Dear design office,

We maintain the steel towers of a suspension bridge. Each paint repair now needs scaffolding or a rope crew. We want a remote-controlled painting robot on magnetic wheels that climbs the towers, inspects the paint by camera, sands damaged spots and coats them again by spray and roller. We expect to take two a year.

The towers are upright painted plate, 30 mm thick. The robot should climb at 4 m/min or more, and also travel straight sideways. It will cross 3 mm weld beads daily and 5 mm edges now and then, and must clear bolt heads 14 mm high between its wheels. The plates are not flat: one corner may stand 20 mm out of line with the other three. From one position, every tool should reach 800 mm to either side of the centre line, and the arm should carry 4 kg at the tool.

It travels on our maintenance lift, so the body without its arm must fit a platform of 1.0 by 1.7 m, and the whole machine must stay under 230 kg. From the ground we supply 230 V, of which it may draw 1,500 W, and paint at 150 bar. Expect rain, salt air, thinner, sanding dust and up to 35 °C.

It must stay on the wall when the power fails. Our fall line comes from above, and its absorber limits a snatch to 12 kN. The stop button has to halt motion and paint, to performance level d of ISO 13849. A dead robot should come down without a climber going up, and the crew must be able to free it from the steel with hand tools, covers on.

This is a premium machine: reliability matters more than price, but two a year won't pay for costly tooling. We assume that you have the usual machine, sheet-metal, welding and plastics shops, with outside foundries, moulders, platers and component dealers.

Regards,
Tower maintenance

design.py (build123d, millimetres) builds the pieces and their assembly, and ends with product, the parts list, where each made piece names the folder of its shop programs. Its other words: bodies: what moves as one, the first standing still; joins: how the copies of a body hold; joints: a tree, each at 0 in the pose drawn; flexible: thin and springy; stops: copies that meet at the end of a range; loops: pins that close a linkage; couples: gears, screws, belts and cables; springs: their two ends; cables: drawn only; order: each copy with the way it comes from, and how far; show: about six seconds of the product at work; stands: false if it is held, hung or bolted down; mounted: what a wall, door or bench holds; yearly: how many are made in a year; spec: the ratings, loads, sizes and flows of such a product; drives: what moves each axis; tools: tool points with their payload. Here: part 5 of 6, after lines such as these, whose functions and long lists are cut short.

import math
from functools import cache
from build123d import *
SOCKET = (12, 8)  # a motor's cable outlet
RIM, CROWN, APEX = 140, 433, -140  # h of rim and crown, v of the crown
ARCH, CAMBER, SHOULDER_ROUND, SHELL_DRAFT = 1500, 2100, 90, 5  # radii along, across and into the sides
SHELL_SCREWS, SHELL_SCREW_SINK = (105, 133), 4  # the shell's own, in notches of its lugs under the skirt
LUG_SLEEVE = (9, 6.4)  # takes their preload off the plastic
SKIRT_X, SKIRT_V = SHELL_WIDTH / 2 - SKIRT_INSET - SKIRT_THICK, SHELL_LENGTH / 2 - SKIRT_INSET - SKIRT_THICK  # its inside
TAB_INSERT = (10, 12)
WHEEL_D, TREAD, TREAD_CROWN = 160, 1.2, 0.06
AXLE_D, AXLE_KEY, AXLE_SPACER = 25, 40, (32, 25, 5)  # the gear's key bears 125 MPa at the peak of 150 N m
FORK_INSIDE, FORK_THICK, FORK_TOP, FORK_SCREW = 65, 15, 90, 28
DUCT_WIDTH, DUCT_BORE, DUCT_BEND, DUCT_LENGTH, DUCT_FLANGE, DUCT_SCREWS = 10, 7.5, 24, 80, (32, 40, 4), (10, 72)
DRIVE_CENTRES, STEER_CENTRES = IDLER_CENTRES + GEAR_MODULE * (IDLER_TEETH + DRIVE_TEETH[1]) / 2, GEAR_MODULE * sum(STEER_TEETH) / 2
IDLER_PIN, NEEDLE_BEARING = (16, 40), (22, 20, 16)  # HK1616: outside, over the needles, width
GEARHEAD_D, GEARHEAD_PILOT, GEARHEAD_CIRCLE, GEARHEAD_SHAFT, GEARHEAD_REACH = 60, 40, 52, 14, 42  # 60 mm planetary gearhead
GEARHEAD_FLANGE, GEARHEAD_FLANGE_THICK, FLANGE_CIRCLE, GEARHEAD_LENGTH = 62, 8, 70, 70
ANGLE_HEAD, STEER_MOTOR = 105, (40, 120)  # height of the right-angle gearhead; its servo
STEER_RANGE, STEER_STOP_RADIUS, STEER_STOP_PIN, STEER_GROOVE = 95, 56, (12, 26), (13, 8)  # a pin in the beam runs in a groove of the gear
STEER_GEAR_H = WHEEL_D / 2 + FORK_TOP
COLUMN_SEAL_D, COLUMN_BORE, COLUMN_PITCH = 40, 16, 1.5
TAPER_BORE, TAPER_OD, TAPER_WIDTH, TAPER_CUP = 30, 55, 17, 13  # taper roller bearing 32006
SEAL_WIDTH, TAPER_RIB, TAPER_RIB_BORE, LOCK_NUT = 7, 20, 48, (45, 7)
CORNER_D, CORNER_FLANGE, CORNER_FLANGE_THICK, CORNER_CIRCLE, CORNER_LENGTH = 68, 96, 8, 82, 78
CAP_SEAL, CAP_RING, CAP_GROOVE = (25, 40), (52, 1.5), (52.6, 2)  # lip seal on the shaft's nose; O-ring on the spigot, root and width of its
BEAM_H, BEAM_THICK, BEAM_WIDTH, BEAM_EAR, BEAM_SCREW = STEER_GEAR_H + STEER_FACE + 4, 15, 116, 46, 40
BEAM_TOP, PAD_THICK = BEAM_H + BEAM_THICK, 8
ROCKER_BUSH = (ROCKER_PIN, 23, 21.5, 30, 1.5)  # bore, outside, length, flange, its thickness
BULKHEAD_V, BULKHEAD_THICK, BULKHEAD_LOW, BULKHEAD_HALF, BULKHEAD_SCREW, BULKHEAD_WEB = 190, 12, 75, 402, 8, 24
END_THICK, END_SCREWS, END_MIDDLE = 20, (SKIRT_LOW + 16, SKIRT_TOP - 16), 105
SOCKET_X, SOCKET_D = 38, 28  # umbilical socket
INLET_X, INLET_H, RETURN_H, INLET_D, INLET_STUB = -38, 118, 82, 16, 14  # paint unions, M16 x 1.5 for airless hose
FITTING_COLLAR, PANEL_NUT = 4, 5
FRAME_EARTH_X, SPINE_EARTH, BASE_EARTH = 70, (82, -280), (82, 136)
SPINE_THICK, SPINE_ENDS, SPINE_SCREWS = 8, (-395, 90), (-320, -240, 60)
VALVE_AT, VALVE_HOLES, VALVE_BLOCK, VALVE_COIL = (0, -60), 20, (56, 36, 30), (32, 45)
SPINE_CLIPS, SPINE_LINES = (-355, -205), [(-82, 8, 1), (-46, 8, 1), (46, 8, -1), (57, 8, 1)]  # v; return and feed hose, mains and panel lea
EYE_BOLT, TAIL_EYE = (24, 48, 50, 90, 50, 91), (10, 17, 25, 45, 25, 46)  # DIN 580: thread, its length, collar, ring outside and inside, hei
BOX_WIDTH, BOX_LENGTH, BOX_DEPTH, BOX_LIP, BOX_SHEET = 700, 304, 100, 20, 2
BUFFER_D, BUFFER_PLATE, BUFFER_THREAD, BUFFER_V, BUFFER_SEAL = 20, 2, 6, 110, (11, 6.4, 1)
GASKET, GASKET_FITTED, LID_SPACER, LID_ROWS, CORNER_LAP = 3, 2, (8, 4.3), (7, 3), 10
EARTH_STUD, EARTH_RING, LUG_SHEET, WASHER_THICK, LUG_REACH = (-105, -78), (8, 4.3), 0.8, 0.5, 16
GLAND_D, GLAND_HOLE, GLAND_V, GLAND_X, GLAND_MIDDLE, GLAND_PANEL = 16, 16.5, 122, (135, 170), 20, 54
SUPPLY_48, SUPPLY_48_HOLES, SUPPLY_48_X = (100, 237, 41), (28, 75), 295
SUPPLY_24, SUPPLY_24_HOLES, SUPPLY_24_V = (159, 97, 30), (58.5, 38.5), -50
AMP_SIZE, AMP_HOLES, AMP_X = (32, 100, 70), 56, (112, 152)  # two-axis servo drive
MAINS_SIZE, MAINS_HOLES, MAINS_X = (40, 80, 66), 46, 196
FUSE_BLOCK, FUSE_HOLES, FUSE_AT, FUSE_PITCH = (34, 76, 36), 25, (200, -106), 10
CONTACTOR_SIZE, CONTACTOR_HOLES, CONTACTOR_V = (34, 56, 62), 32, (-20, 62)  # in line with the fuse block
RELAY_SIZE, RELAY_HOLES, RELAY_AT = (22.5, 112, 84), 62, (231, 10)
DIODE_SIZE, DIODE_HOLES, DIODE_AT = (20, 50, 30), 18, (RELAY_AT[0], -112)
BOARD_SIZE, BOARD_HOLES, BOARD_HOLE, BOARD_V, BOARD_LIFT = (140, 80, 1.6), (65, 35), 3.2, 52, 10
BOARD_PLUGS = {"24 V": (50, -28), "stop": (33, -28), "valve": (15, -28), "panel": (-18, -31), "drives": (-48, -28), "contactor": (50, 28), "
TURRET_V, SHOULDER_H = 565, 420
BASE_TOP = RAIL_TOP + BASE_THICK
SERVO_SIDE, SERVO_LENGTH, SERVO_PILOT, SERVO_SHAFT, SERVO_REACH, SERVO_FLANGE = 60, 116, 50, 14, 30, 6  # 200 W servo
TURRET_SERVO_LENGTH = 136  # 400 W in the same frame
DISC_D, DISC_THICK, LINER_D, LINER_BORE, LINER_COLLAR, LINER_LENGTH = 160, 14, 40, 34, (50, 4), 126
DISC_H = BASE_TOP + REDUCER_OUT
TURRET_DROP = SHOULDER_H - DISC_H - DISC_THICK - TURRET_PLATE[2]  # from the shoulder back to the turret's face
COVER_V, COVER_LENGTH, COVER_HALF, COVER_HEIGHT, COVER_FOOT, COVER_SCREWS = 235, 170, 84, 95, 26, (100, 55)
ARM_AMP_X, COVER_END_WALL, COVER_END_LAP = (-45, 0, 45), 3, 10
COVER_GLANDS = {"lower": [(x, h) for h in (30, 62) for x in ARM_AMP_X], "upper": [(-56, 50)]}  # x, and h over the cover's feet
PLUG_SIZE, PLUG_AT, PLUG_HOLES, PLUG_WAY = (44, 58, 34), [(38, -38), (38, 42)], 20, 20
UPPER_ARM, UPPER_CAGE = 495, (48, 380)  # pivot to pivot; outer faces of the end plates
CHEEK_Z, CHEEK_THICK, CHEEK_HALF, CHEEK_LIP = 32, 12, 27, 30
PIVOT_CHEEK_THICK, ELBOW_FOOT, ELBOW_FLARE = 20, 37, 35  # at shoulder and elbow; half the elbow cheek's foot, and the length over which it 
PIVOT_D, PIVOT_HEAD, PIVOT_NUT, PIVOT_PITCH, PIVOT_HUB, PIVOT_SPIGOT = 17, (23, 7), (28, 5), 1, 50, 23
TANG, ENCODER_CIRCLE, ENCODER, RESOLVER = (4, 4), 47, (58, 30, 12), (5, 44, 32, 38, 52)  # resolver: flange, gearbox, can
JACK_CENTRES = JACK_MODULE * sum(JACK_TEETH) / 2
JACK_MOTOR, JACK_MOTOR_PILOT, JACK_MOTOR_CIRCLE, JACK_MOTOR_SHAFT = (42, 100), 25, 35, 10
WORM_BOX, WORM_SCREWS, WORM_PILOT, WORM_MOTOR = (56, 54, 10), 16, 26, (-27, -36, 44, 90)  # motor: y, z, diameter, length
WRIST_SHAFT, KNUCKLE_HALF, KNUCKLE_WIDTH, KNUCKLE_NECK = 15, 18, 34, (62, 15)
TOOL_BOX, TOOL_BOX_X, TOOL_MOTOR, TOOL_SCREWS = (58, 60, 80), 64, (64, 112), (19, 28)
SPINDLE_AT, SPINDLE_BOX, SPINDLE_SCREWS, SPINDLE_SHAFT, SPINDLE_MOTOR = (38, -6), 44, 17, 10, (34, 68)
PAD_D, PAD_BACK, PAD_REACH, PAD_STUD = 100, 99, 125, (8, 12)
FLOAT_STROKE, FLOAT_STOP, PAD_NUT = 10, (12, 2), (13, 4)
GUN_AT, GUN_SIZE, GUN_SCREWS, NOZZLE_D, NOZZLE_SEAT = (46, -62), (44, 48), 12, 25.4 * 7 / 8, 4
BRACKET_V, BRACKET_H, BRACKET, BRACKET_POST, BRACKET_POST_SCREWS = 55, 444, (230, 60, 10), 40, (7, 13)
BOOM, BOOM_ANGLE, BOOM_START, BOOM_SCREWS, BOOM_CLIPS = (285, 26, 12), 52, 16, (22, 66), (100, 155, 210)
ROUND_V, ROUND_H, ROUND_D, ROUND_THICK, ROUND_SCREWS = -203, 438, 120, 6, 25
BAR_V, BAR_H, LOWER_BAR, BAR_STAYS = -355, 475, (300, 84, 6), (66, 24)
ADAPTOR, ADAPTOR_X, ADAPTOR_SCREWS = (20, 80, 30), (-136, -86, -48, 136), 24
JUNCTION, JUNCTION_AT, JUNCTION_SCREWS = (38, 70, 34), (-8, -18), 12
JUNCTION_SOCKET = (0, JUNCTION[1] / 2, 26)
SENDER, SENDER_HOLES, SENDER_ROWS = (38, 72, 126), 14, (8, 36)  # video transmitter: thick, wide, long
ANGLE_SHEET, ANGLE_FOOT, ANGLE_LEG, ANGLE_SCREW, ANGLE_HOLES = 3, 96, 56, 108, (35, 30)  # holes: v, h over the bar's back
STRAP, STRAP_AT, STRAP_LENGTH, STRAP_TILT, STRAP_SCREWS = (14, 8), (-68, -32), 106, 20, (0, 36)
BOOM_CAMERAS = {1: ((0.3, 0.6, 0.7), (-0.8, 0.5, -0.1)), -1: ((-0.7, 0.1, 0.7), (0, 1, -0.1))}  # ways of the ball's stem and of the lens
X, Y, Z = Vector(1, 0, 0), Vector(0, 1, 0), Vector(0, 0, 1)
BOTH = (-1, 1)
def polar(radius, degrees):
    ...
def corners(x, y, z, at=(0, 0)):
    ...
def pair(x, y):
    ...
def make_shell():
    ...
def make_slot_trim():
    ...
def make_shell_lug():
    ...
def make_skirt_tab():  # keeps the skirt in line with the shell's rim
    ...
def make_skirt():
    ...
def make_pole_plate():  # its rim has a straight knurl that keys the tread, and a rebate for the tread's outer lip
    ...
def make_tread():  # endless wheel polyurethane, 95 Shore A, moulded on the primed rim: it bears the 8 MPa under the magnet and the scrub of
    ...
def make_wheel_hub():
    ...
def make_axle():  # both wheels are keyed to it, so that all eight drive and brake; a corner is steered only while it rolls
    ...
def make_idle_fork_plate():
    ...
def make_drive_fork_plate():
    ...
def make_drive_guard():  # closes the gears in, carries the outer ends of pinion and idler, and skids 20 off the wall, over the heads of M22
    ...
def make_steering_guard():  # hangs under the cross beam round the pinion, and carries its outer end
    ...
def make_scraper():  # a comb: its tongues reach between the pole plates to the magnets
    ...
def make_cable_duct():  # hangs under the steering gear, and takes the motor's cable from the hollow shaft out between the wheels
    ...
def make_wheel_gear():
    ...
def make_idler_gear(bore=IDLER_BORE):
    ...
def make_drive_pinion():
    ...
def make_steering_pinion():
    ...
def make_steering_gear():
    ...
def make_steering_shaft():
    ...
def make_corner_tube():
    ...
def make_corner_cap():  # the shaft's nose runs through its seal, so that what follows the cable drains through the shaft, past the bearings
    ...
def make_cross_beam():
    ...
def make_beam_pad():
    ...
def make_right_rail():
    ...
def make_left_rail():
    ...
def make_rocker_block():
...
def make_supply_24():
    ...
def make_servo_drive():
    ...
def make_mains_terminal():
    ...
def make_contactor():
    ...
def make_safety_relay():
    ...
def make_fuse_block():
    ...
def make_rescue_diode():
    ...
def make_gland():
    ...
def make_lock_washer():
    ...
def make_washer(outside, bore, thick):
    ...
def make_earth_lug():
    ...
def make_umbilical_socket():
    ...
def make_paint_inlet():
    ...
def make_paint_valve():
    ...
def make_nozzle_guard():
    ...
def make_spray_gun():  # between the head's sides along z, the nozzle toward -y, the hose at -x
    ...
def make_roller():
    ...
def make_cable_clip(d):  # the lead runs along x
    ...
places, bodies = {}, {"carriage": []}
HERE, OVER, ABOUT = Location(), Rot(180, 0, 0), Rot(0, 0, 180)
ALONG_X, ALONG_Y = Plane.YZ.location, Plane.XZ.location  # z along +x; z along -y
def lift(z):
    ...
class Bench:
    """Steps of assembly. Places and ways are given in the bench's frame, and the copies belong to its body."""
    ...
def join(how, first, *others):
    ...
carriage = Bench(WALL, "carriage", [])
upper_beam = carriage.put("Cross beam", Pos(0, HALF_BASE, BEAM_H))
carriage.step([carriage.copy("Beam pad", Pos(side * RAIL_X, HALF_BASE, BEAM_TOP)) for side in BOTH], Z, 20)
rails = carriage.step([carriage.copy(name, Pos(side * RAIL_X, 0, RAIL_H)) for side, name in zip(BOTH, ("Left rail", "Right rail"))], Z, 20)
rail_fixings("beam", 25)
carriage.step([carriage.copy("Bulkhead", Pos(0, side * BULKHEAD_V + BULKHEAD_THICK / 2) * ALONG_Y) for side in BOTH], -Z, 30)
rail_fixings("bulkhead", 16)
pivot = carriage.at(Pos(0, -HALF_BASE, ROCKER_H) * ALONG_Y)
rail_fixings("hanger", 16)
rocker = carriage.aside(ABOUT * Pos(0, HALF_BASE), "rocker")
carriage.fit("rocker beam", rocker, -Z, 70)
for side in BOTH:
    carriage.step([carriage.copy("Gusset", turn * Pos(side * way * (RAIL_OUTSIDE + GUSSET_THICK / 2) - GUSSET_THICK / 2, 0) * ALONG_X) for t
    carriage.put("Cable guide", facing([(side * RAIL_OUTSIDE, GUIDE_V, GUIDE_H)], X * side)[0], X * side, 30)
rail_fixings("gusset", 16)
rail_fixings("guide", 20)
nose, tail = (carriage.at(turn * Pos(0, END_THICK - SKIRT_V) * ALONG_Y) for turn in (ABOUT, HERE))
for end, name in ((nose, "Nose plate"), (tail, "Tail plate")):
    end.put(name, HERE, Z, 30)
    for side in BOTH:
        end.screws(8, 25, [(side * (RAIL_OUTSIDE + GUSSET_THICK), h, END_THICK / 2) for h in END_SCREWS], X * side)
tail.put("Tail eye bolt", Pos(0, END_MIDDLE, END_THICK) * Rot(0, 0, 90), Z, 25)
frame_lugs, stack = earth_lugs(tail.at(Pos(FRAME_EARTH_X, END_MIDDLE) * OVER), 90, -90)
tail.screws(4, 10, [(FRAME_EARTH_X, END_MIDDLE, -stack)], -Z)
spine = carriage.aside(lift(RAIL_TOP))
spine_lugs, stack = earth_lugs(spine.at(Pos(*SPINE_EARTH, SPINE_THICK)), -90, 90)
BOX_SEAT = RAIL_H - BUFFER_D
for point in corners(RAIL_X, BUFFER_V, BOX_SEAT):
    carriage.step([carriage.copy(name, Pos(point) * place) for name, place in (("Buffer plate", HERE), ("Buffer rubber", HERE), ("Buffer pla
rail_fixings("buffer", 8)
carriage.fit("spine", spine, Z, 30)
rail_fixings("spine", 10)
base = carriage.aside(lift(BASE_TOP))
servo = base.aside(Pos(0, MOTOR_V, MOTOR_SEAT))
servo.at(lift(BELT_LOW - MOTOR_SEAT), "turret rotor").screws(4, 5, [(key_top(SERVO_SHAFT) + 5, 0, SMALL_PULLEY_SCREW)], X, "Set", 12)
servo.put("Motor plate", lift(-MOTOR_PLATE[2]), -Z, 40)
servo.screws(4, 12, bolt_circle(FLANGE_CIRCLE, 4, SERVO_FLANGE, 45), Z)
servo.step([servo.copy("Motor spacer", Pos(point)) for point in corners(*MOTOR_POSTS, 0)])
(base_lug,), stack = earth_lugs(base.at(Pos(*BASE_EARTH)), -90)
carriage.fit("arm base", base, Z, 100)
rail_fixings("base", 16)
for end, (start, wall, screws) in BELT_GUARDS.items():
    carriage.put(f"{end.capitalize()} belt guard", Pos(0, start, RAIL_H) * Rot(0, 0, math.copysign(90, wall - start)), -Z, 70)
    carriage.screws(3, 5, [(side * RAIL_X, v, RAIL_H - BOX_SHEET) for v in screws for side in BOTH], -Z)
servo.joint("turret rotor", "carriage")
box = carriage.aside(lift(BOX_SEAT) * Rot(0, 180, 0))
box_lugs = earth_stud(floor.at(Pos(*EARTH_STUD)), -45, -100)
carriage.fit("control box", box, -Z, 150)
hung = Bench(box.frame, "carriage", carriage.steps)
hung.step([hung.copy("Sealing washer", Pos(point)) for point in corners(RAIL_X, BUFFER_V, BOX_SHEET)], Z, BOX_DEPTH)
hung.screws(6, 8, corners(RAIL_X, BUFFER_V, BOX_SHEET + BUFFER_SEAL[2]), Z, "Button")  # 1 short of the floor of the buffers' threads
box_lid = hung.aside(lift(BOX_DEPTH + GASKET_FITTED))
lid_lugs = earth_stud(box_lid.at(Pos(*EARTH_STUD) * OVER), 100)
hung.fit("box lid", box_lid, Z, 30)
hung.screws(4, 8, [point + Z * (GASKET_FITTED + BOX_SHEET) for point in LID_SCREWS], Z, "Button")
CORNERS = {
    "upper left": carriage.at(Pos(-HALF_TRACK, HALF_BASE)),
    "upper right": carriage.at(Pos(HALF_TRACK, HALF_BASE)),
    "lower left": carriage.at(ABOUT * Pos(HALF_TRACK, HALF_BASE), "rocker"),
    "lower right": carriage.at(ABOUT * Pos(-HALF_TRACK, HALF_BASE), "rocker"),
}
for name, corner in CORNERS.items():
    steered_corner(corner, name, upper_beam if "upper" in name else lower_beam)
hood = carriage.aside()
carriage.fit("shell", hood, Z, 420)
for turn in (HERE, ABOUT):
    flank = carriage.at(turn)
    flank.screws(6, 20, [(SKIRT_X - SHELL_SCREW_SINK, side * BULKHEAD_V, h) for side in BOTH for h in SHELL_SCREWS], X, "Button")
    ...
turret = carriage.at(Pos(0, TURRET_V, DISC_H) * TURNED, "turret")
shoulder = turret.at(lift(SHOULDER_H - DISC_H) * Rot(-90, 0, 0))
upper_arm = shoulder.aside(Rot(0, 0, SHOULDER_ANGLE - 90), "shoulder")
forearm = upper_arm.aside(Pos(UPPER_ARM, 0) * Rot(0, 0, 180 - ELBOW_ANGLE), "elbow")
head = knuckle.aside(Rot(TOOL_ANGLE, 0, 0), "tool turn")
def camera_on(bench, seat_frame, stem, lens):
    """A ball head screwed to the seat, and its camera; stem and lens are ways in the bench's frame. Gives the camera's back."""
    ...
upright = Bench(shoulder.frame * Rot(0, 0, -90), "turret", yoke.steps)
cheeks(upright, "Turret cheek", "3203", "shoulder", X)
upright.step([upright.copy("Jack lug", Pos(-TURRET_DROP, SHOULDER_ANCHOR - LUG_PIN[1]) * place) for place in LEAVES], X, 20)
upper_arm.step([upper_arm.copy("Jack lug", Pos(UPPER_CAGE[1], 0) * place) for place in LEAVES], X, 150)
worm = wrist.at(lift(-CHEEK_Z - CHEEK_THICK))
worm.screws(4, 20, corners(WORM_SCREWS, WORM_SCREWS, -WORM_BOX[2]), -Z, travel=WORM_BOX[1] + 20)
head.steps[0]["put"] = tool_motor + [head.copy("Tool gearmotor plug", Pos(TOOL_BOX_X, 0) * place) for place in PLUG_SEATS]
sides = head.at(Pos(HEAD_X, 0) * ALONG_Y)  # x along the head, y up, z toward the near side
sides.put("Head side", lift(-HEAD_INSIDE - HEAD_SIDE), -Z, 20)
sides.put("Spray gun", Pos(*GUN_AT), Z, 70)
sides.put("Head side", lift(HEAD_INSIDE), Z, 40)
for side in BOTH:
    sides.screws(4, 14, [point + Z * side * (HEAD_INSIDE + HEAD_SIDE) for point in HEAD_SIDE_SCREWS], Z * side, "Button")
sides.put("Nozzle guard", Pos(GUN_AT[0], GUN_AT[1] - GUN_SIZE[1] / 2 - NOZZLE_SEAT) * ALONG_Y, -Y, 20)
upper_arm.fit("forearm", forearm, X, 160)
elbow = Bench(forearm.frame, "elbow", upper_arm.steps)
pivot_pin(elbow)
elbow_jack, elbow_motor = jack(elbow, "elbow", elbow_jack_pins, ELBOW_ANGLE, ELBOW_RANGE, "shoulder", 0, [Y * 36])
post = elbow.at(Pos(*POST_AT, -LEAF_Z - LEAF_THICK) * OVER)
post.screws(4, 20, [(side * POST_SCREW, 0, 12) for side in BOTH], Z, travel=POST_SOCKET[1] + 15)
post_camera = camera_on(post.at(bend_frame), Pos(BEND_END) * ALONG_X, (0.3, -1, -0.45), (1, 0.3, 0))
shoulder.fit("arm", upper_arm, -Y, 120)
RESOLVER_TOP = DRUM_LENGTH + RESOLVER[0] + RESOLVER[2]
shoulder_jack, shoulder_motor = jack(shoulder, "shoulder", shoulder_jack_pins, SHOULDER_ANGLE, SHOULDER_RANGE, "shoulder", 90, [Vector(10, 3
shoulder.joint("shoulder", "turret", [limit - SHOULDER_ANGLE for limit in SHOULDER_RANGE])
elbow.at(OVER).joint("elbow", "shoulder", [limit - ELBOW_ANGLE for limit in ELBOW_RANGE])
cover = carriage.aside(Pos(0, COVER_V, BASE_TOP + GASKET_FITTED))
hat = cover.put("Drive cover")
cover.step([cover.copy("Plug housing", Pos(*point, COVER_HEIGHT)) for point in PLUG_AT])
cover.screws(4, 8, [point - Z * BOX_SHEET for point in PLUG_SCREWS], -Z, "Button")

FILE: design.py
for (end, spots), side, turn in zip(COVER_GLANDS.items(), (1, -1), (HERE, ABOUT)):
    gable = cover.aside(turn * Pos(0, -COVER_LENGTH / 2) * ALONG_Y)
    join("glue", hat, gable.put(f"{end.capitalize()} cover end"))
    gable.step([gable.copy("Cable gland", Pos(side * x, h)) for x, h in spots], Z, 15)
    gable.step([gable.copy("Gland nut", Pos(side * x, h, -COVER_END_WALL) * OVER) for x, h in spots], -Z, 15)
    cover.fit(f"{end} cover end", gable, -Y * side, 20)
join("glue", hat, cover.put("Cover gasket", HERE, -Z, 10))
cover.step([cover.copy("Lid spacer", Pos(point)) for point in corners(*COVER_SCREWS, -GASKET_FITTED)], -Z, 10)
carriage.fit("drive cover", cover, Z, 90)
carriage.screws(4, 12, corners(*COVER_SCREWS, BASE_TOP + GASKET_FITTED + BOX_SHEET, (0, COVER_V)), Z)

# ---- Camera booms, round plate and lower bar
bracket = carriage.aside(Pos(0, BRACKET_V, BRACKET_H))
bracket.put("Boom bracket")
booms, boom_cameras = {}, {}
for side, turn in zip(BOTH, (ABOUT, HERE)):
    bracket.put("Boom root", turn, -Z, 20)
    bracket.at(turn).screws(5, 20, [point + Z * BRACKET[2] for point in ROOT_HOLES], Z, "Button")
    bracket.at(turn).screws(4, 20, [point + Z * BRACKET[2] for point in ROOT_END_HOLES], Z, "Button")
    booms[side] = boom = bracket.at(turn * ON_TONGUE)
    boom.put("Boom", HERE, Z, 20)
    boom.screws(5, 20, [(x, 0, BOOM[2]) for x in BOOM_SCREWS], Z, "Button")
    boom.screws(4, 20, [(x, 0, BOOM[2]) for x in BOOM_CLIPS], Z, "Button")
    boom.step([boom.copy("Cable clip 4", Pos(x, 0) * Rot(0, 0, 90 + 90 * side) * OVER) for x in BOOM_CLIPS], -Z, 12)
    boom.step([boom.copy("Nut M4", Pos(x, 0, -2) * OVER) for x in BOOM_CLIPS], -Z, 10)
    boom_cameras[side] = camera_on(bracket, turn * ON_TONGUE * Pos(BOOM[0], 0, BOOM[2] / 2) * ALONG_X, *BOOM_CAMERAS[side])
carriage.fit("camera booms", bracket, Z, 30)
carriage.screws(4, 20, corners(*BRACKET_POST_SCREWS, BRACKET_H + BRACKET[2], (0, BRACKET_V)), Z, "Button")

carriage.put("Round plate", Pos(0, ROUND_V, ROUND_H), Z, 20)
carriage.screws(5, 16, corners(ROUND_SCREWS, ROUND_SCREWS, ROUND_H + ROUND_THICK, (0, ROUND_V)), Z)

bar = carriage.aside(Pos(0, BAR_V, BAR_H))
bar.put("Lower bar")
senders, PHONO_SEAT = {}, lift(SENDER[0] / 2) * Rot(-90, 0, 0)  # the plugs are pushed in by hand and held by their contacts: a press fit
for side, turn, row in zip(BOTH, (ABOUT, HERE), SENDER_ROWS):
    angle = bar.aside()
    angle.put("Transmitter angle", turn)
    senders[side] = angle.at(Plane((side * ANGLE_X, row - ANGLE_HOLES[0], ANGLE_HOLES[1]), x_dir=-Z * side, z_dir=X * side).location)
    senders[side].put("Transmitter", HERE, Z, 20)
    join("press", senders[side].steps[-1]["put"][0], senders[side].put("Phono plug", PHONO_SEAT, Y, 15))
    senders[side].screws(4, 10, [point + (0, -row, -ANGLE_SHEET) for point in pair(SENDER_HOLES, 0)], -Z, "Button")
    bar.fit(f"transmitter {side:+}", angle, X * side, 70)
bar.screws(4, 8, corners(ANGLE_SCREW, ADAPTOR_SCREWS, -ANGLE_SHEET), -Z, "Button")
bar.step([bar.copy("Adaptor", Pos(x, 0, LOWER_BAR[2])) for x in ADAPTOR_X], Z, 70)
junction = bar.at(Pos(*JUNCTION_AT, LOWER_BAR[2]))
join("press", junction.put("Junction box", HERE, Z, 70), junction.put("Phono plug", Pos(*JUNCTION_SOCKET) * Rot(-90, 0, 0), Y, 15))
bar.screws(4, 16, [point - Z * ANGLE_SHEET for point in ADAPTOR_HOLES if abs(point.X) > ANGLE_FOOT], -Z, "Button")
bar.screws(4, 12, [point for point in ADAPTOR_HOLES if abs(point.X) < ANGLE_FOOT] + JUNCTION_HOLES, -Z, "Button")
bar.put("Transmitter strap", HERE, -Z, 20)
senders[0] = bar.at(STRAP_END * Pos(0, SENDER_ROWS[0]))
join("press", senders[0].put("Transmitter", HERE, Z, 20), senders[0].put("Phono plug", PHONO_SEAT, Y, 15))
bar.screws(4, 14, [point - Z * STRAP[1] for point in STRAP_HOLES + STRAP_END_HOLES], -Z, "Button")
carriage.fit("lower bar", bar, Z, 30)
carriage.screws(5, 16, corners(*BAR_STAYS, BAR_H + LOWER_BAR[2], (0, BAR_V)), Z, "Button")

# ---- Cables, hose and fall line
cables = []
LOOM = 9.5  # radius on which the leads lie round the paint hose


def via(bench, *spots):
    """Stations on the bench's body. A spot is x, y, z, and the cable's way there where that is fixed."""
    return [(bench.body, Vector(bench.point(*spot[:3])), Vector(bench.way(spot[3])) if len(spot) > 3 else None) for spot in spots]


def steered(stations):
    """Where no way is fixed, the cable runs midway between its two chords."""
    points = [point for _, point, _ in stations]
    chords = [(b - a).normalized() for a, b in zip(points, points[1:])]
    return [(body, point, (way or before + after).normalized()) for (body, point, way), before, after in zip(stations, chords[:1] + chords, chords + chords[-1:])]


def beside(stations, start, across):
    """A lead of a loom, which lies off its middle by across at station start and keeps its place along it."""
    moved = list(stations)
    for run in (range(start, len(stations)), range(start, -1, -1)):
        offset, last = across, stations[start][2]
        for k in run:
            body, point, way = stations[k]
            offset -= (last + way) * (offset.dot(way) / (1 + last.dot(way)))
            moved[k], last = (body, point + offset, way), way
    return moved


def cable(d, *runs, finish="black rubber"):
    through = [[body, [round(v, 2) for v in point], [round(v, 4) for v in way]] for body, point, way in steered(sum(runs, []))]
    cables.append({"d": d, "finish": finish, "through": through})


def tie(bundle, stations, colour="white"):
    """Lacing cord round a bundle."""
    for body, point, way in stations:
        turns = [(*polar(bundle / 2 + 1, 60 * k), 0.4 * k - 2.4, Vector(polar(1, 60 * k + 90))) for k in range(13)]
        cable(2, via(Bench(Plane(point, z_dir=way).location, body, []), *turns), finish=f"{colour} nylon cord")


def gland(x, v):
    """Out of the control box through the gland at x, v."""
    return via(carriage, (x, v, BOX_SEAT - 8, Z), (x, v, BOX_SEAT + 27, Z))


def cover_gland(end, k):
    """Into the drive cover through that gland of that end."""
    (x, h), side = COVER_GLANDS[end][k], 1 if end == "upper" else -1
    return via(cover, (x, side * (COVER_LENGTH / 2 + 26), h, -Y * side), (x, side * (COVER_LENGTH / 2 - 9), h, -Y * side))


def earth_wire(*runs):
    cable(3, *runs, finish="green and yellow plastic")


def into_lug(lug):
    return via(lug, (LUG_REACH, 0, 2.2, -X))


def board_plug(name, way):
    x, y = BOARD_PLUGS[name]
    return -x, BOARD_V + y, -BOARD_LIFT - BOARD_SIZE[2], way


def backward(stations):
    return [(body, point, way and -way) for body, point, way in reversed(stations)]


def contactor_top(k, v, way):
    return via(inside, (-FUSE_AT[0], CONTACTOR_V[k] + v, -CONTACTOR_SIZE[2], way))


def into_relay(v):
    """Over the drives and between the contactors, into the safety relay's side."""
    return via(inside, (-130, v, -78, -X), (RELAY_SIZE[0] / 2 - RELAY_AT[0], v, -73, -X))


def fuse(way):
    """Out of that way of the fuse block, and over toward the middle of the box."""
    v = FUSE_AT[1] + FUSE_PITCH * (3 - way)
    return via(inside, (-FUSE_AT[0], v, -FUSE_BLOCK[2], -Z), (28 - FUSE_AT[0], v - 4, -72 - 3 * way, X))


inside = carriage.at(lift(BOX_SEAT - BOX_SHEET))  # heights in the box count down from its floor
AMP_END, GEAR_END, CONTACTOR_END = AMP_SIZE[1] / 2, MAINS_SIZE[1] / 2, CONTACTOR_SIZE[1] / 2
TAIL_INSIDE = END_THICK - SKIRT_V
RETURN_RUN, HOSE_RUN, MAINS_RUN, PANEL_RUN = (via(carriage, (x, SPINE_ENDS[0] - 10, SPINE_TOP + 1 + d / 2, Y), (x, SPINE_CLIPS[-1] + 8, SPINE_TOP + 1 + d / 2, Y)) for x, d, _ in SPINE_LINES)
cable(8, via(carriage, (SOCKET_X - 4, TAIL_INSIDE + 8, END_MIDDLE, Y), (36, -585, 170), (42, -530, 272)), MAINS_RUN, via(carriage, (40, -158, 289, Vector(-0.3, 1, -0.1)), (24, -126, 262)),
      backward(gland(GLAND_MIDDLE, -GLAND_V)), via(inside, (45, -132, -45), (100, -138, -62), (165, -120, -78), (MAINS_X, -80, -48), (MAINS_X, -GEAR_END, -40, Y)))
for side in BOTH:
    terminals = (side * SUPPLY_48_X, SUPPLY_48[1] / 2 - 8, -SUPPLY_48[2] / 2)
    cable(7, via(inside, (MAINS_X + 8 * side, GEAR_END, -48, Y), (MAINS_X + 22 * side, 92, -72), *[(0, 104, -80)] * (side < 0), (terminals[0] - 30 * side, 104, -62), (terminals[0] - 20 * side, *terminals[1:], Z)))
    pole = 8 * side - FUSE_AT[0]
    across = [(200, 138, -80), (0, 136, -76), (-160, 134, -58)] if side > 0 else [(-232, 134, -52)]
    cable(9, via(inside, (terminals[0] + 25 * side, *terminals[1:], -Z), (side * 288, 126, -68), *across, (pole, CONTACTOR_V[1] + CONTACTOR_END, -30, -Y)))
    for start, end in zip(CONTACTOR_V, (FUSE_AT[1] + FUSE_BLOCK[1] / 2, CONTACTOR_V[0] + CONTACTOR_END)):
        cable(5, via(inside, (pole, start - CONTACTOR_END, -24, -Y), (pole, end, -24, -Y)))  # one core of 6 mm2
cable(7, via(inside, (MAINS_X, 20, -MAINS_SIZE[2], -Z), (160, 4, -88), (0, -20, -80), (-64, -35, -55), (-72, -35, -SUPPLY_24[2] / 2, Z)))
cable(6, via(inside, (-72, -65, -SUPPLY_24[2] / 2, -Z), (-68, -30, -68), (-52, 22, -50), board_plug("24 V", Z)))
BUS = [-AMP_X[1], -AMP_X[0], AMP_X[0], AMP_X[1]]
for way, x in enumerate(BUS):  # 48 V
    cable(7, fuse(way), via(inside, *[(x - 40, -80 - FUSE_PITCH * way, -72 - 3 * way, X)] * (x > 0), (x, -AMP_END, -54, Y)))
for start, end in zip(BUS, BUS[1:]):  # CAN and rescue input, from drive to drive
    cable(5, via(inside, (start + 4, -25, -AMP_SIZE[2], -Z), ((start + end) / 2, -25, -90 + 2 * (end - start < 50), X), (end - 4, -25, -AMP_SIZE[2], Z)))
cable(4, via(inside, board_plug("drives", -Z), (70, 26, -76), (AMP_X[0] + 10, 25, -90, X), (AMP_X[1], 25, -AMP_SIZE[2], Z)))
cable(4, via(inside, board_plug("contactor", -Z), (-80, 78, -66), (-140, 76, -78), (-182, 76, -86)), contactor_top(1, 14, Z))
cable(4, contactor_top(1, -14, -Z), via(inside, (-FUSE_AT[0], sum(CONTACTOR_V) / 2, -88, -Y)), contactor_top(0, 14, Z))  # coils side by side, mirror contacts in series
cable(3, contactor_top(0, -14, -Z), into_relay(CONTACTOR_V[0] - 14)[-1:])  # the mirror contacts
cable(3, via(inside, (-72, SUPPLY_24_V, -SUPPLY_24[2] / 2, -Z), (-80, -16, -70)), into_relay(14))  # 24 V
PANEL_FORK = via(inside, (48, -90, -50, -Y))
cable(4, via(inside, board_plug("panel", -Z), (22, -10, -48)), PANEL_FORK)
cable(8, PANEL_FORK, gland(GLAND_PANEL, -GLAND_V),
      via(carriage, (56, -128, 268), (57, -158, 288, -Y)), backward(PANEL_RUN), via(carriage, (51, -530, 273), (45, -585, 172), (SOCKET_X + 5, TAIL_INSIDE + 8, END_MIDDLE, -Y)))
cable(3, via(inside, board_plug("stop", -Z), (-52, 32, -68)), into_relay(27))  # its safety contacts
cable(5, backward(into_relay(20)), via(inside, (-60, 14, -74), (-4, -12, -56), (40, -50, -46)), PANEL_FORK)  # two stop channels and reset
cable(3, via(inside, (AMP_X[0] - AMP_SIZE[0] / 2, -36, -50, -X), (58, -52, -52)), PANEL_FORK)  # the drives' rescue input
cable(5, via(inside, (-DIODE_AT[0], DIODE_AT[1] + DIODE_SIZE[1] / 2, -13, Y), (-210, -63, -13, X), (-116, -66, -13, X), (-92, -74, -28), (-60, -78, -42, X), (20, -62, -44, X)), PANEL_FORK)  # rescue feed

cable(5, via(inside, (DIODE_SIZE[0] / 2 - DIODE_AT[0], DIODE_AT[1], -20, X), (-FUSE_AT[0] - FUSE_BLOCK[0] / 2, DIODE_AT[1], -20, X)))
earth_wire(via(inside, (GLAND_MIDDLE, 4 - GLAND_V, -8, -Z), (34, -110, -34), (66, -110, -26)), into_lug(box_lugs[0]))
earth_wire(backward(into_lug(box_lugs[1])), via(inside, (108, -120, -20), (96, -112, -50), (108, -120, -80)), into_lug(lid_lugs[0]))
earth_wire(via(tail, (SOCKET_X, END_MIDDLE - 7, -8, -Z), (SOCKET_X + 6, END_MIDDLE - 22, -30), (FRAME_EARTH_X - 6, END_MIDDLE - 38, -16)), into_lug(frame_lugs[0]))
earth_wire(backward(into_lug(frame_lugs[1])), via(carriage, (62, -600, 172), (58, -532, 274), (72, -440, 287)), via(carriage, (SPINE_EARTH[0], SPINE_ENDS[0], SPINE_TOP + 3, Y)), into_lug(spine_lugs[0]))
earth_wire(backward(into_lug(spine_lugs[1])), via(carriage, (SPINE_EARTH[0], SPINE_ENDS[1] - 20, SPINE_TOP + 3, Y)), into_lug(base_lug))
cable(4, via(inside, board_plug("valve", -Z), (-15, -10, -48), (-18, -90, -48)), gland(-GLAND_MIDDLE, -GLAND_V),
      via(carriage, (-24, -126, 300), (-20, -100, 375), (*VALVE_AT, SPINE_TOP + VALVE_BLOCK[2] + VALVE_COIL[1], -Z)))

IN_DUCT = [(0, y - DUCT_BEND, STEER_GEAR_H - z, Vector(0, -z, -y)) for y, z in (polar(DUCT_BEND, angle) for angle in (30, 60, 90))] + [(0, -DUCT_LENGTH - 2, STEER_GEAR_H - DUCT_BEND, -Y)]
for name, corner in CORNERS.items():
    right, up = (1 if word in name else -1 for word in ("right", "upper"))
    from_drive = lambda k: via(inside, (right * AMP_X[k], up * AMP_END, -36, Y * up), (right * (GLAND_X[k] - 4), up * (GLAND_V - 18), -30)) + gland(right * GLAND_X[k], up * GLAND_V)
    frame = carriage.at(Rot(0, 0, 90 - 90 * up))
    x, outlet = right * up, FORK_INSIDE - GEARHEAD_LENGTH - 0.87 * SERVO_LENGTH
    cable(7, from_drive(0), via(frame, (x * 138, 165, 275), (x * 160, 300, 290)), via(corner, (-x * 26, -26, 298), (0, 0, BEAM_H + CORNER_LENGTH - 6, -Z)),
          via(corner.at(HERE, f"{name} steering"), (0, 0, STEER_GEAR_H, -Z), *IN_DUCT, (-32, -DRIVE_CENTRES, 146, -X), (-72, -DRIVE_CENTRES, 146, -X), (outlet, -DRIVE_CENTRES, WHEEL_D / 2 + 34, -Z)))
    cable(7, from_drive(1), via(frame, (x * 174, 128, 310), (x * 200, 155, 348)), via(corner, (0, -STEER_CENTRES - 22 - 0.87 * STEER_MOTOR[1], BEAM_TOP + ANGLE_HEAD - 6, -Z)))

under_cover = carriage.at(Pos(0, COVER_V, BASE_TOP))
for k, (x, gland_x) in enumerate(zip(ARM_AMP_X, (-GLAND_PANEL, GLAND_MIDDLE, GLAND_PANEL))):
    cable(7, fuse(len(BUS) + k), via(inside, (gland_x - 40, -104, -88), (gland_x, 10, -90, Y), (gland_x, 96, -58)), gland(gland_x, GLAND_V),
          via(carriage, ((x + gland_x) / 2, 100, 292, Z)), cover_gland("lower", k), via(under_cover, (x, -AMP_END, 32, Y)))  # 48 V
    for plug_x, v in PLUG_AT:  # one axis to each plug; the middle drive's other axis is the turret, and its second lead the resolver's
        start, end = Vector(x, math.copysign(AMP_END / 2 - 8, v), AMP_SIZE[2]), Vector(plug_x, v, COVER_HEIGHT + GASKET_FITTED) + polar(5.5, math.copysign(90 + 90 * k, v))
        cable(4, via(under_cover, (*start, Z), *[(*(start + end) / 2, Vector(end.X - start.X, end.Y - start.Y))] * (x < plug_x), (*end, Z)))
CONTROL = cover_gland("lower", 3)
cable(7, via(inside, board_plug("arm", -Z), (-20, 101, -36, Y)), gland(-GLAND_MIDDLE, GLAND_V), via(carriage, (-24, 98, 290, Z), (-36, 98, 326)), CONTROL, via(under_cover, (ARM_AMP_X[0], -AMP_END, 54, Y)))
for start, end in zip(ARM_AMP_X, ARM_AMP_X[1:]):  # CAN
    cable(4, via(under_cover, (start + 6, AMP_END, 25, Y), ((start + end) / 2, AMP_END + 17, 25, X), (end - 6, AMP_END, 25, -Y)))
PLUG_WAYS = [(x + 5.5, v, COVER_HEIGHT + GASKET_FITTED, Z) for x, v in PLUG_AT]
cable(3, CONTROL[-1:], via(under_cover, (-22, -56, 76), (20, -4, 76), (40, 30, 78), PLUG_WAYS[1]))  # gun
cable(8, via(under_cover, (0, AMP_END, 52, Y), (-28, AMP_END + 12, 52, -X)), backward(cover_gland("upper", 0)), via(servo, (-56, 36, 106), (-28, 66, 118, X), (0, SERVO_SIDE / 2 + 4, 0.87 * TURRET_SERVO_LENGTH, -Y)))

PLUG_TOPS = [(x, COVER_V + v, BASE_TOP + GASKET_FITTED + COVER_HEIGHT + PLUG_SIZE[2] + 10, Z) for x, v in PLUG_AT]
DIVE = [(116, 372, 345), (138, 435, 262), (152, 500, 222), (125, 530, 186), (50, 552, 166)]  # between the rail and the shell, then under the reducer
FEEDERS = {
    -1: via(carriage, PLUG_TOPS[0], (12, 172, 468), (-42, 160, 452), (-80, 215, 425), (-104, 300, 392), *[(-x, v, h) for x, v, h in DIVE]),
    1: via(carriage, PLUG_TOPS[1], (58, 262, 474), (100, 262, 462), (116, 312, 405), *DIVE),
}
TRUNK = (via(carriage, (0, TURRET_V, DISC_H + DISC_THICK - LINER_LENGTH, Z)) + via(shoulder, (0, TURRET_DROP + 4, 0, -Y), (-46, 42, 0), (-108, 20, -40))
         + via(upper_arm, (10, -88, -100), (110, -14, -98), (190, 0, -30), (255, 0, 0), (320, 0, -42), (380, 14, -116))
         + via(forearm, (106, 14, -116), (165, 0, -45), (235, 0, 0), (320, -2, -34), (334, 20, -175), (418, 26, -240)) + via(head, (16, -36, -168, Vector(1, 0.2, 0.7))))
LOOMS = {side: steered(feeder + TRUNK) for side, feeder in FEEDERS.items()}


def lead(degrees, last):
    """From a plug on the drive cover, up the hollow reducer and along the arm as far as that station of the trunk."""
    across = Vector(carriage.way(Vector(*polar(LOOM, degrees))))
    side = 1 if across.X > 0 else -1
    start = len(FEEDERS[side])
    return beside(LOOMS[side], start, across)[: start + last + 1]


MOTOR_END = (JACK_CENTRES, 0, -JACK_MOTOR[1] - SOCKET[1] / 2, Z)
GUN_BACK = GUN_AT[0] - GUN_SIZE[0] / 2
cable(6, lead(20, 1), via(shoulder, (44, 44, 4), (88, 18, 34)), via(shoulder_jack, MOTOR_END))
cable(6, lead(140, 4), via(upper_arm, (70, -112, -70)), via(elbow_jack, (60, 38, 60), (62, 34, -10), (64, 30, -70), (58, 34, -108), (50, 18, -126), MOTOR_END))
cable(4, lead(180, 3), via(shoulder, (-104, 16, -150), (-40, 4, -245), (0, 0, -CHEEK_Z - PIVOT_CHEEK_THICK - RESOLVER_TOP - RESOLVER[4] - SOCKET[1] / 2, Z)))
cable(4, lead(100, 6), via(upper_arm, (250, 0, 45), (360, 0, 78), (UPPER_ARM - ENCODER[0] / 2 - 6, 0, CHEEK_Z + PIVOT_CHEEK_THICK + ENCODER[1] - 10, X)))
cable(4, lead(220, 9), via(post, (40, -30, 120), (6, 18, 185), (-24, -14, 225), (22, -40, 215), (-20, -34, 262)), via(post_camera, (-62, 26, -16), (-20, 22, 4), (0, 0, 0, X)))
cable(6, lead(60, 12), via(forearm, (315, 0, -20), (352, -12, -62)), via(worm.at(WORM_AXIS), (0, 0, -WORM_MOTOR[3] - SOCKET[1] / 2, Z)))
cable(6, lead(300, 16), via(head, (TOOL_BOX_X + 4, -10, -105), (TOOL_BOX_X + TOOL_BOX[0] / 3, 0, -TOOL_BOX[2] / 2 - 2, Z)))
cable(6, lead(340, 16), via(sides, (GUN_BACK - 18, GUN_AT[1] - 50, 0), (GUN_BACK - 17, GUN_AT[1] - 19, 0, Y)))
cable(6, lead(260, 16), via(sides, (-12, GUN_AT[1] - 48, 22), (19, GUN_AT[1], 24, Y), (19, SPINDLE_AT[1] - SPINDLE_BOX / 2, 24, Y)))
SPINDLE_TOP = SPINDLE_AT[1] + SPINDLE_BOX / 2 + SPINDLE_MOTOR[1] + SOCKET[1] / 2
cable(3, via(head.at(Pos(TOOL_BOX_X, 0) * PLUG_SEATS[1]), (0, 0, 34, Z), (14, 2, 48)), via(sides, (SPINDLE_AT[0], SPINDLE_TOP, 0, -Y)))  # the spindle's thermal switch
VALVE_PORT, VALVE_H = VALVE_BLOCK[1] / 2 + 14, SPINE_TOP + VALVE_BLOCK[2] / 2
UNION_END = TAIL_INSIDE + PANEL_NUT + INLET_STUB
cable(8, via(carriage, (INLET_X, UNION_END, INLET_H, Y), (-36, -584, 176), (-40, -530, 272)), HOSE_RUN, via(carriage, (VALVE_AT[0], VALVE_AT[1] - VALVE_PORT, VALVE_H, Y)))
cable(8, via(carriage, (INLET_X, UNION_END, RETURN_H, Y), (-50, -570, 160), (-54, -528, 272), (-66, -470, 292)), RETURN_RUN,
      via(carriage, (-82, -104, 294), (VALVE_AT[0] - VALVE_BLOCK[0] / 2 - 14, VALVE_AT[1], VALVE_H, X)))
cable(8, via(carriage, (VALVE_AT[0], VALVE_AT[1] + VALVE_PORT, VALVE_H, Y), (-50, 45, 300), (-118, 150, 306), (-126, 290, 318)), LOOMS[-1][len(FEEDERS[-1]) - len(DIVE) + 1:],
      via(sides, (GUN_BACK - 84, GUN_AT[1] - 34, 10), (GUN_BACK - 46, GUN_AT[1], 0, X)))
tie(2 * LOOM + 7, [LOOMS[side][k] for side in BOTH for k in (2, 3, 4)] + [LOOMS[1][len(FEEDERS[1]) + k] for k in (4, 12, 14, 15)])
tie(2 * LOOM + 7, [LOOMS[1][len(FEEDERS[1]) + k] for k in (5, 7, 9)], "black")


def on_shell(x, v, off):
    return x, v, CROWN - (v - APEX) ** 2 / (2 * ARCH) - x**2 / (2 * CAMBER) + off


def coil(x, v, h, radius, turns):
    """Spare lead, hung in loops under x, v."""
    return [(x + radius * math.sin(k * math.pi / 2), v - 1.3 * radius * (1 - math.cos(k * math.pi / 2)), h + k) for k in range(4 * turns + 1)]


def down_the_shell(x, off=8):
    """In the tied bundle right of the round plate, and over to the junction box."""
    return via(carriage, *[on_shell(BUNDLE_X + x, v, off) for v in BUNDLE_TIES], (100 + x, -296 - x, 442 + off), (30, -288 - x, 484 + off))


def into_junction(x, h):
    return via(junction, (x, JUNCTION[1] / 2, h, -Y))


BUNDLE_X, BUNDLE_TIES = 135, (10, -70, -150, -230)
BAR_LOOP = [(138, -330, 430), (144, -405, 436), (122, -436, 440), (90, -412, 440), (86, -340, 442), (70, -292, 456)]  # spare lead that hangs out under the lower bar
cable(6, CONTROL[-1:], via(under_cover, (-22, -58, 66, X)), backward(cover_gland("lower", 4)), via(carriage, (50, 98, 384), (120, 100, 424)), down_the_shell(0)[:-2],
      via(carriage, *BAR_LOOP), down_the_shell(0)[-1:], into_junction(0, 10))  # 24 V
cable(4, backward(via(under_cover, PLUG_WAYS[0])), via(under_cover, (44, -52, 76)), backward(cover_gland("lower", 5)), via(carriage, (82, 104, 386), (126, 104, 424)),
      down_the_shell(0, 13), via(junction, (0, JUNCTION[1] / 2 + 28, JUNCTION_SOCKET[2], -Y)))  # elbow camera
cable(2, down_the_shell(0, 13)[-1:], into_junction(8, 20))  # its 12 V
tie(13, steered(down_the_shell(1, 9))[: len(BUNDLE_TIES)])
DROOPS = {-1: [(-330, -36, 668), (-280, -44, 640), (-288, 20, 650)], 1: [(352, -16, 700), (322, -40, 676), (306, 20, 668)]}
BRACKET_TOP = steered(via(carriage, *[(x, BRACKET_V + BRACKET[1] / 2 + 6, BRACKET_H + 6) for x in (-110, -70, 0, 70, 110)]))
for side in BOTH:
    clipped = via(booms[side], (BOOM_CLIPS[-1] + 8, -side * 8, -3, -X), (BOOM_CLIPS[0] - 6, -side * 8, -3, -X), (BOOM_CLIPS[0] - 26, -side * 24, -6))
    cable(4, via(boom_cameras[side], (0, 0, 0, -X), (-30, 0, -6)), via(carriage, *DROOPS[side]), clipped)
    spare = coil(168, 28, 452, 20, 2) if side > 0 else coil(-140, 24, 446, 11, 1)
    down = down_the_shell(5)[1:-2] if side > 0 else via(carriage, *[on_shell(-165, v, 5) for v in BUNDLE_TIES[1:]])
    cable(3, clipped[-1:], via(carriage, *spare), down, via(carriage, (side * 168, -280, 462)), via(senders[side], (0, 28, SENDER[0] / 2, -Y)))  # video
    across = via(carriage, *coil(226, 26, 556, 15, 2), (206, 18, 520), (160, 4, 466)) if side > 0 else via(carriage, (-150, 34, 500), (-132, 74, 486)) + BRACKET_TOP + via(carriage, (140, 76, 424))
    cable(3, clipped[-1:], across, down_the_shell(4 * side, 11)[side > 0:], into_junction(7 * side, 15))  # 12 V
tie(5, BRACKET_TOP[1:-1])
ADAPTOR_TOP = ADAPTOR[1] / 2
for k, x in enumerate(ADAPTOR_X):
    cable(3, via(bar, (JUNCTION_AT[0] + (-13, -13, -13, 13)[k], JUNCTION_AT[1] + JUNCTION[1] / 2, (34, 27, 12, 34)[k], Y), (x / 2, (84, 72, 60, 80)[k], 30), (x, ADAPTOR_TOP, 20, -Y)))
cable(3, via(bar, (ADAPTOR_X[0], ADAPTOR_TOP, 30, Y), (-165, 62, 62), (-222, 20, 62)), via(senders[-1], (24, 0, SENDER[0] / 2, -Y)))
cable(3, via(bar, (ADAPTOR_X[-1], ADAPTOR_TOP, 30, Y), (175, 50, 70), (245, -60, 60), (240, -108, 45)), via(senders[1], (0, -110, SENDER[0], -Z)))
cable(3, via(bar, (ADAPTOR_X[1], -ADAPTOR_TOP, 20, -Y), (-100, -120, 20)), via(senders[0], (-SENDER[1] / 2, -20, 14, X)))
cable(3, via(bar, (JUNCTION_AT[0] + JUNCTION[0] / 2, 0, 30, X), *coil(46, -6, 30, 14, 1)[:-1], (54, -14, 40), (56, -60, 42), (52, -112, 40), (28, -114, 34), (10, -72, 30)), via(senders[0], (0, 28, SENDER[0] / 2, -Y)))
cable(3, via(bar, (ADAPTOR_X[2], -ADAPTOR_TOP, 26, -Y), (-32, -74, 28, X)), via(junction, (-6, -JUNCTION[1] / 2, 24, Y)))  # 12 V for the cameras
EYE_TOP = END_THICK + EYE_BOLT[-1]
FALL_LINE = [(0, 60, 16, "#e8622a plastic"), (60, 300, 12, "black rubber"), (300, 800, 8, "#e8622a plastic")]  # spliced eye, shock absorber, rope
for start, end, d, finish in FALL_LINE:
    cable(d, via(nose, (0, END_MIDDLE, EYE_TOP + start, Z), (0, END_MIDDLE, EYE_TOP + end, Z)), finish=finish)


if __name__ == "__main__":
    assembly = Compound(children=[
        *[place * make_cross_beam() for place in places["Cross beam"]],  # Cross beam
        *[place * make_beam_pad() for place in places["Beam pad"]],  # Beam pad
        *[place * make_left_rail() for place in places["Left rail"]],  # Left rail
        *[place * make_right_rail() for place in places["Right rail"]],  # Right rail
        *[place * make_bulkhead() for place in places["Bulkhead"]],  # Bulkhead
        *[place * make_rocker_hanger() for place in places["Rocker hanger"]],  # Rocker hanger
        *[place * make_rocker_block() for place in places["Rocker block"]],  # Rocker block
        *[place * make_bush(*ROCKER_BUSH) for place in places["Rocker bush"]],  # Rocker bush
        *[place * make_rocker_pin() for place in places["Rocker pin"]],  # Rocker pin
        *[place * make_circlip(20) for place in places["Circlip 20"]],  # Circlip 20
        *[place * make_gusset() for place in places["Gusset"]],  # Gusset
        *[place * make_cable_guide() for place in places["Cable guide"]],  # Cable guide
        *[place * make_nose_plate() for place in places["Nose plate"]],  # Nose plate
        *[place * make_tail_plate() for place in places["Tail plate"]],  # Tail plate
        *[place * make_eye_bolt(*EYE_BOLT) for place in places["Eye bolt"]],  # Eye bolt
        *[place * make_eye_bolt(*TAIL_EYE) for place in places["Tail eye bolt"]],  # Tail eye bolt
        *[place * make_hexagon(24, 36, 21.5) for place in places["Nut M24"]],  # Nut M24
        *[place * make_umbilical_socket() for place in places["Umbilical socket"]],  # Umbilical socket
        *[place * make_hexagon(SOCKET_D, 36, PANEL_NUT) for place in places["Socket nut"]],  # Socket nut
        *[place * make_paint_inlet() for place in places["Paint inlet"]],  # Paint inlet
        *[place * make_hexagon(INLET_D, 22, PANEL_NUT) for place in places["Inlet nut"]],  # Inlet nut
        *[place * make_lock_washer() for place in places["Lock washer"]],  # Lock washer
        *[place * make_earth_lug() for place in places["Earth lug"]],  # Earth lug
        *[place * make_spine_plate() for place in places["Spine plate"]],  # Spine plate
        *[place * make_bracket_post() for place in places["Bracket post"]],  # Bracket post
        *[place * make_short_stay() for place in places["Short stay"]],  # Short stay
        *[place * make_long_stay() for place in places["Long stay"]],  # Long stay
        *[place * make_paint_valve() for place in places["Paint valve"]],  # Paint valve
        *[place * make_cable_clip(8) for place in places["Cable clip 8"]],  # Cable clip 8
        *[place * make_cable_clip(4) for place in places["Cable clip 4"]],  # Cable clip 4
        *[place * make_buffer_plate() for place in places["Buffer plate"]],  # Buffer plate
        *[place * make_buffer_rubber() for place in places["Buffer rubber"]],  # Buffer rubber
        *[place * make_base_plate() for place in places["Base plate"]],  # Base plate
        *[place * make_reducer_housing() for place in places["Reducer housing"]],  # Reducer housing
        *[place * make_reducer_output() for place in places["Reducer output"]],  # Reducer output
        *[place * make_reducer_input() for place in places["Reducer input"]],  # Reducer input
        *[place * make_reducer_pulley() for place in places["Reducer pulley"]],  # Reducer pulley
        *[place * make_turret_motor() for place in places["Turret servo"]],  # Turret servo
        *[place * make_keyed_shaft(SERVO_SHAFT, SERVO_REACH, 25) for place in places["Turret servo shaft"]],  # Turret servo shaft
        *[place * make_motor_pulley() for place in places["Motor pulley"]],  # Motor pulley
        *[place * make_motor_plate() for place in places["Motor plate"]],  # Motor plate
        *[place * make_motor_spacer() for place in places["Motor spacer"]],  # Motor spacer
        *[place * make_motor_collar() for place in places["Motor collar"]],  # Motor collar
        *[place * make_belt() for place in places["Belt"]],  # Belt
        *[place * make_servo_drive() for place in places["Servo drive"]],  # Servo drive
        *[place * make_upper_belt_guard() for place in places["Upper belt guard"]],  # Upper belt guard
        *[place * make_lower_belt_guard() for place in places["Lower belt guard"]],  # Lower belt guard
        *[place * make_control_box() for place in places["Control box"]],  # Control box
        *[place * make_clinch_nut() for place in places["Clinch nut M4"]],  # Clinch nut M4
        *[place * make_box_corner() for place in places["Box corner"]],  # Box corner
        *[place * make_gland() for place in places["Cable gland"]],  # Cable gland
        *[place * make_slotted_nut(GLAND_D, 23, 4) for place in places["Gland nut"]],  # Gland nut
        *[place * make_supply_48() for place in places["Power supply 48 V"]],  # Power supply 48 V
        *[place * make_supply_24() for place in places["Power supply 24 V"]],  # Power supply 24 V
        *[place * make_mains_terminal() for place in places["Mains terminal"]],  # Mains terminal
        *[place * make_contactor() for place in places["Contactor"]],  # Contactor
        *[place * make_safety_relay() for place in places["Safety relay"]],  # Safety relay
        *[place * make_rescue_diode() for place in places["Rescue diode"]],  # Rescue diode
        *[place * make_fuse_block() for place in places["Fuse block"]],  # Fuse block
        *[place * make_heat_sink() for place in places["Heat sink"]],  # Heat sink
        *[place * make_hexagon(3, 5.5, BOARD_LIFT) for place in places["Standoff"]],  # Standoff
        *[place * make_hexagon(4, 7, 3.2) for place in places["Nut M4"]],  # Nut M4
        *[place * make_controller_board() for place in places["Controller board"]],  # Controller board
        *[place * make_washer(*BUFFER_SEAL) for place in places["Sealing washer"]],  # Sealing washer
        *[place * make_box_lid() for place in places["Box lid"]],  # Box lid
        *[place * make_lid_gasket() for place in places["Lid gasket"]],  # Lid gasket
        *[place * make_washer(*LID_SPACER, GASKET_FITTED) for place in places["Lid spacer"]],  # Lid spacer
        *[place * make_corner_tube() for place in places["Corner tube"]],  # Corner tube
        *[place * make_taper_cup() for place in places["Taper bearing cup"]],  # Taper bearing cup
        *[place * make_taper_cone() for place in places["Taper bearing cone"]],  # Taper bearing cone
        *[place * make_shaft_seal(COLUMN_SEAL_D, TAPER_OD) for place in places["Shaft seal"]],  # Shaft seal
        *[place * make_shaft_seal(*CAP_SEAL) for place in places["Cap seal"]],  # Cap seal
        *[place * make_o_ring(*CAP_RING) for place in places["Cap O-ring"]],  # Cap O-ring
        *[place * make_steering_guard() for place in places["Steering guard"]],  # Steering guard
        *[place * make_axle() for place in places["Axle"]],  # Axle
        *[place * make_key(AXLE_D, AXLE_KEY) for place in places["Key 25"]],  # Key 25
        *[place * make_wheel_hub() for place in places["Wheel hub"]],  # Wheel hub
        *[place * make_ring_magnet() for place in places["Ring magnet"]],  # Ring magnet
        *[place * make_pole_plate() for place in places["Pole plate"]],  # Pole plate
        *[place * make_tread() for place in places["Tread"]],  # Tread
        *[place * make_circlip(25) for place in places["Circlip 25"]],  # Circlip 25
        *[place * make_idle_fork_plate() for place in places["Idle fork plate"]],  # Idle fork plate

        *[place * make_outer_ring("6004") for place in places["Bearing 6004 outer ring"]],  # Bearing 6004 outer ring
        *[place * make_inner_ring("6004") for place in places["Bearing 6004 inner ring"]],  # Bearing 6004 inner ring
        *[place * make_outer_ring("6005") for place in places["Bearing 6005 outer ring"]],  # Bearing 6005 outer ring
        *[place * make_inner_ring("6005") for place in places["Bearing 6005 inner ring"]],  # Bearing 6005 inner ring
        *[place * make_outer_ring("6805") for place in places["Bearing 6805 outer ring"]],  # Bearing 6805 outer ring
        *[place * make_inner_ring("6805") for place in places["Bearing 6805 inner ring"]],  # Bearing 6805 inner ring
        *[place * make_washer(*AXLE_SPACER) for place in places["Axle spacer"]],  # Axle spacer
        *[place * make_release_jack() for place in places["Release jack"]],  # Release jack
        *[place * make_release_ram() for place in places["Release ram"]],  # Release ram
        *[place * make_release_worm() for place in places["Release worm"]],  # Release worm
        *[place * make_dowel(*IDLER_PIN) for place in places["Idler pin"]],  # Idler pin
        *[place * make_idler_gear() for place in places["Idler gear"]],  # Idler gear
        *[place * make_needle_cup() for place in places["Needle bearing cup"]],  # Needle bearing cup
        *[place * make_needles() for place in places["Needle bearing needles"]],  # Needle bearing needles
        *[place * make_cable_duct() for place in places["Cable duct"]],  # Cable duct
        *[place * make_dowel(*STEER_STOP_PIN) for place in places["Steering stop pin"]],  # Steering stop pin
        *[place * make_drive_fork_plate() for place in places["Drive fork plate"]],  # Drive fork plate
        *[place * make_drive_motor() for place in places["Drive gearmotor"]],  # Drive gearmotor
        *[place * make_keyed_shaft(GEARHEAD_SHAFT, GEARHEAD_REACH, 32) for place in places["Drive gearmotor shaft"]],  # Drive gearmotor shaft
        *[place * make_drive_pinion() for place in places["Drive pinion"]],  # Drive pinion
        *[place * make_wheel_gear() for place in places["Wheel gear"]],  # Wheel gear
        *[place * make_drive_guard() for place in places["Drive guard"]],  # Drive guard
        *[place * make_scraper() for place in places["Scraper"]],  # Scraper
        *[place * make_steering_gear() for place in places["Steering gear"]],  # Steering gear
        *[place * make_steering_shaft() for place in places["Steering shaft"]],  # Steering shaft
        *[place * make_slotted_nut(TAPER_BORE, *LOCK_NUT) for place in places["Lock nut KM6"]],  # Lock nut KM6
        *[place * make_corner_cap() for place in places["Corner cap"]],  # Corner cap
        *[place * make_steering_motor() for place in places["Steering gearmotor"]],  # Steering gearmotor
        *[place * make_keyed_shaft(GEARHEAD_SHAFT, GEARHEAD_REACH, 32) for place in places["Steering gearmotor shaft"]],  # Steering gearmotor shaft
        *[place * make_steering_pinion() for place in places["Steering pinion"]],  # Steering pinion
        *[place * make_shell() for place in places["Shell"]],  # Shell
        *[place * make_shell_lug() for place in places["Shell lug"]],  # Shell lug
        *[place * make_washer(*LUG_SLEEVE, SKIRT_X - SHELL_SCREW_SINK - BULKHEAD_HALF) for place in places["Lug sleeve"]],  # Lug sleeve
        *[place * make_skirt_tab() for place in places["Skirt tab"]],  # Skirt tab
        *[place * make_washer(TAB_INSERT[0], 6, TAB_INSERT[1]) for place in places["Threaded insert M6"]],  # Threaded insert M6
        *[place * make_slot_trim() for place in places["Slot trim"]],  # Slot trim
        *[place * make_skirt() for place in places["Skirt"]],  # Skirt
        *[place * make_turret_disc() for place in places["Turret disc"]],  # Turret disc
        *[place * make_cable_liner() for place in places["Cable liner"]],  # Cable liner
        *[place * make_turret_plate() for place in places["Turret plate"]],  # Turret plate
        *[place * make_turret_cheek() for place in places["Turret cheek"]],  # Turret cheek
        *[place * make_turret_stop() for place in places["Turret stop"]],  # Turret stop
        *[place * make_outer_ring("3203") for place in places["Bearing 3203 outer ring"]],  # Bearing 3203 outer ring
        *[place * make_inner_ring("3203") for place in places["Bearing 3203 inner ring"]],  # Bearing 3203 inner ring
        *[place * make_jack_lug() for place in places["Jack lug"]],  # Jack lug
        *[place * make_upper_link_plate() for place in places["Upper link plate"]],  # Upper link plate
        *[place * make_link_plate() for place in places["Link plate"]],  # Link plate
        *[place * make_upper_arm_bar() for place in places["Upper arm bar"]],  # Upper arm bar
        *[place * make_elbow_cheek() for place in places["Elbow cheek"]],  # Elbow cheek
        *[place * make_pivot_hub() for place in places["Pivot hub"]],  # Pivot hub
        *[place * make_root_plate() for place in places["Root plate"]],  # Root plate
        *[place * make_forearm_bar() for place in places["Forearm bar"]],  # Forearm bar
        *[place * make_wrist_cheek() for place in places["Wrist cheek"]],  # Wrist cheek
        *[place * make_outer_ring("6002") for place in places["Bearing 6002 outer ring"]],  # Bearing 6002 outer ring
        *[place * make_inner_ring("6002") for place in places["Bearing 6002 inner ring"]],  # Bearing 6002 inner ring
        *[place * make_lever_plate() for place in places["Lever plate"]],  # Lever plate
        *[place * make_lever_tie() for place in places["Lever tie"]],  # Lever tie
        *[place * make_knuckle() for place in places["Knuckle"]],  # Knuckle
        *[place * make_wrist_gearbox() for place in places["Wrist gearbox"]],  # Wrist gearbox
        *[place * make_keyed_shaft(WRIST_SHAFT, 2 * CHEEK_Z + CHEEK_THICK + 9, 40, 21) for place in places["Wrist gearbox shaft"]],  # Wrist gearbox shaft
        *[place * make_wrist_motor() for place in places["Wrist motor"]],  # Wrist motor
        *[place * make_tool_motor() for place in places["Tool gearmotor"]],  # Tool gearmotor
        *[place * make_tool_motor_shaft() for place in places["Tool gearmotor shaft"]],  # Tool gearmotor shaft
        *[place * make_motor_plug() for place in places["Tool gearmotor plug"]],  # Tool gearmotor plug
        *[place * make_head_back() for place in places["Head back"]],  # Head back
        *[place * make_head_side() for place in places["Head side"]],  # Head side
        *[place * make_spindle_motor() for place in places["Spindle gearmotor"]],  # Spindle gearmotor
        *[place * make_spindle_shaft() for place in places["Spindle gearmotor shaft"]],  # Spindle gearmotor shaft
        *[place * make_spray_gun() for place in places["Spray gun"]],  # Spray gun
        *[place * make_roller() for place in places["Paint roller"]],  # Paint roller
        *[place * make_roller_pin() for place in places["Roller pin"]],  # Roller pin
        *[place * make_circlip(10) for place in places["Circlip 10"]],  # Circlip 10
        *[place * make_nozzle_guard() for place in places["Nozzle guard"]],  # Nozzle guard
        *[place * make_chuck() for place in places["Chuck"]],  # Chuck
        *[place * make_float_sleeve() for place in places["Float sleeve"]],  # Float sleeve
        *[place * make_float_spring() for place in places["Float spring"]],  # Float spring
        *[place * make_float_stop() for place in places["Float stop"]],  # Float stop
        *[place * make_spline_nut() for place in places["Spline nut"]],  # Spline nut
        *[place * make_spline_shaft() for place in places["Spline shaft"]],  # Spline shaft
        *[place * make_hexagon(PAD_STUD[0], *PAD_NUT) for place in places["Thin nut M8"]],  # Thin nut M8
        *[place * make_sanding_disc() for place in places["Sanding disc"]],  # Sanding disc
        *[place * make_dowel(5, 32) for place in places["Dowel 5x32"]],  # Dowel 5x32
        *[place * make_pivot_pin() for place in places["Pivot pin"]],  # Pivot pin
        *[place * make_slotted_nut(PIVOT_D, *PIVOT_NUT) for place in places["Lock nut KM3"]],  # Lock nut KM3
        *[place * make_elbow_encoder() for place in places["Elbow encoder"]],  # Elbow encoder
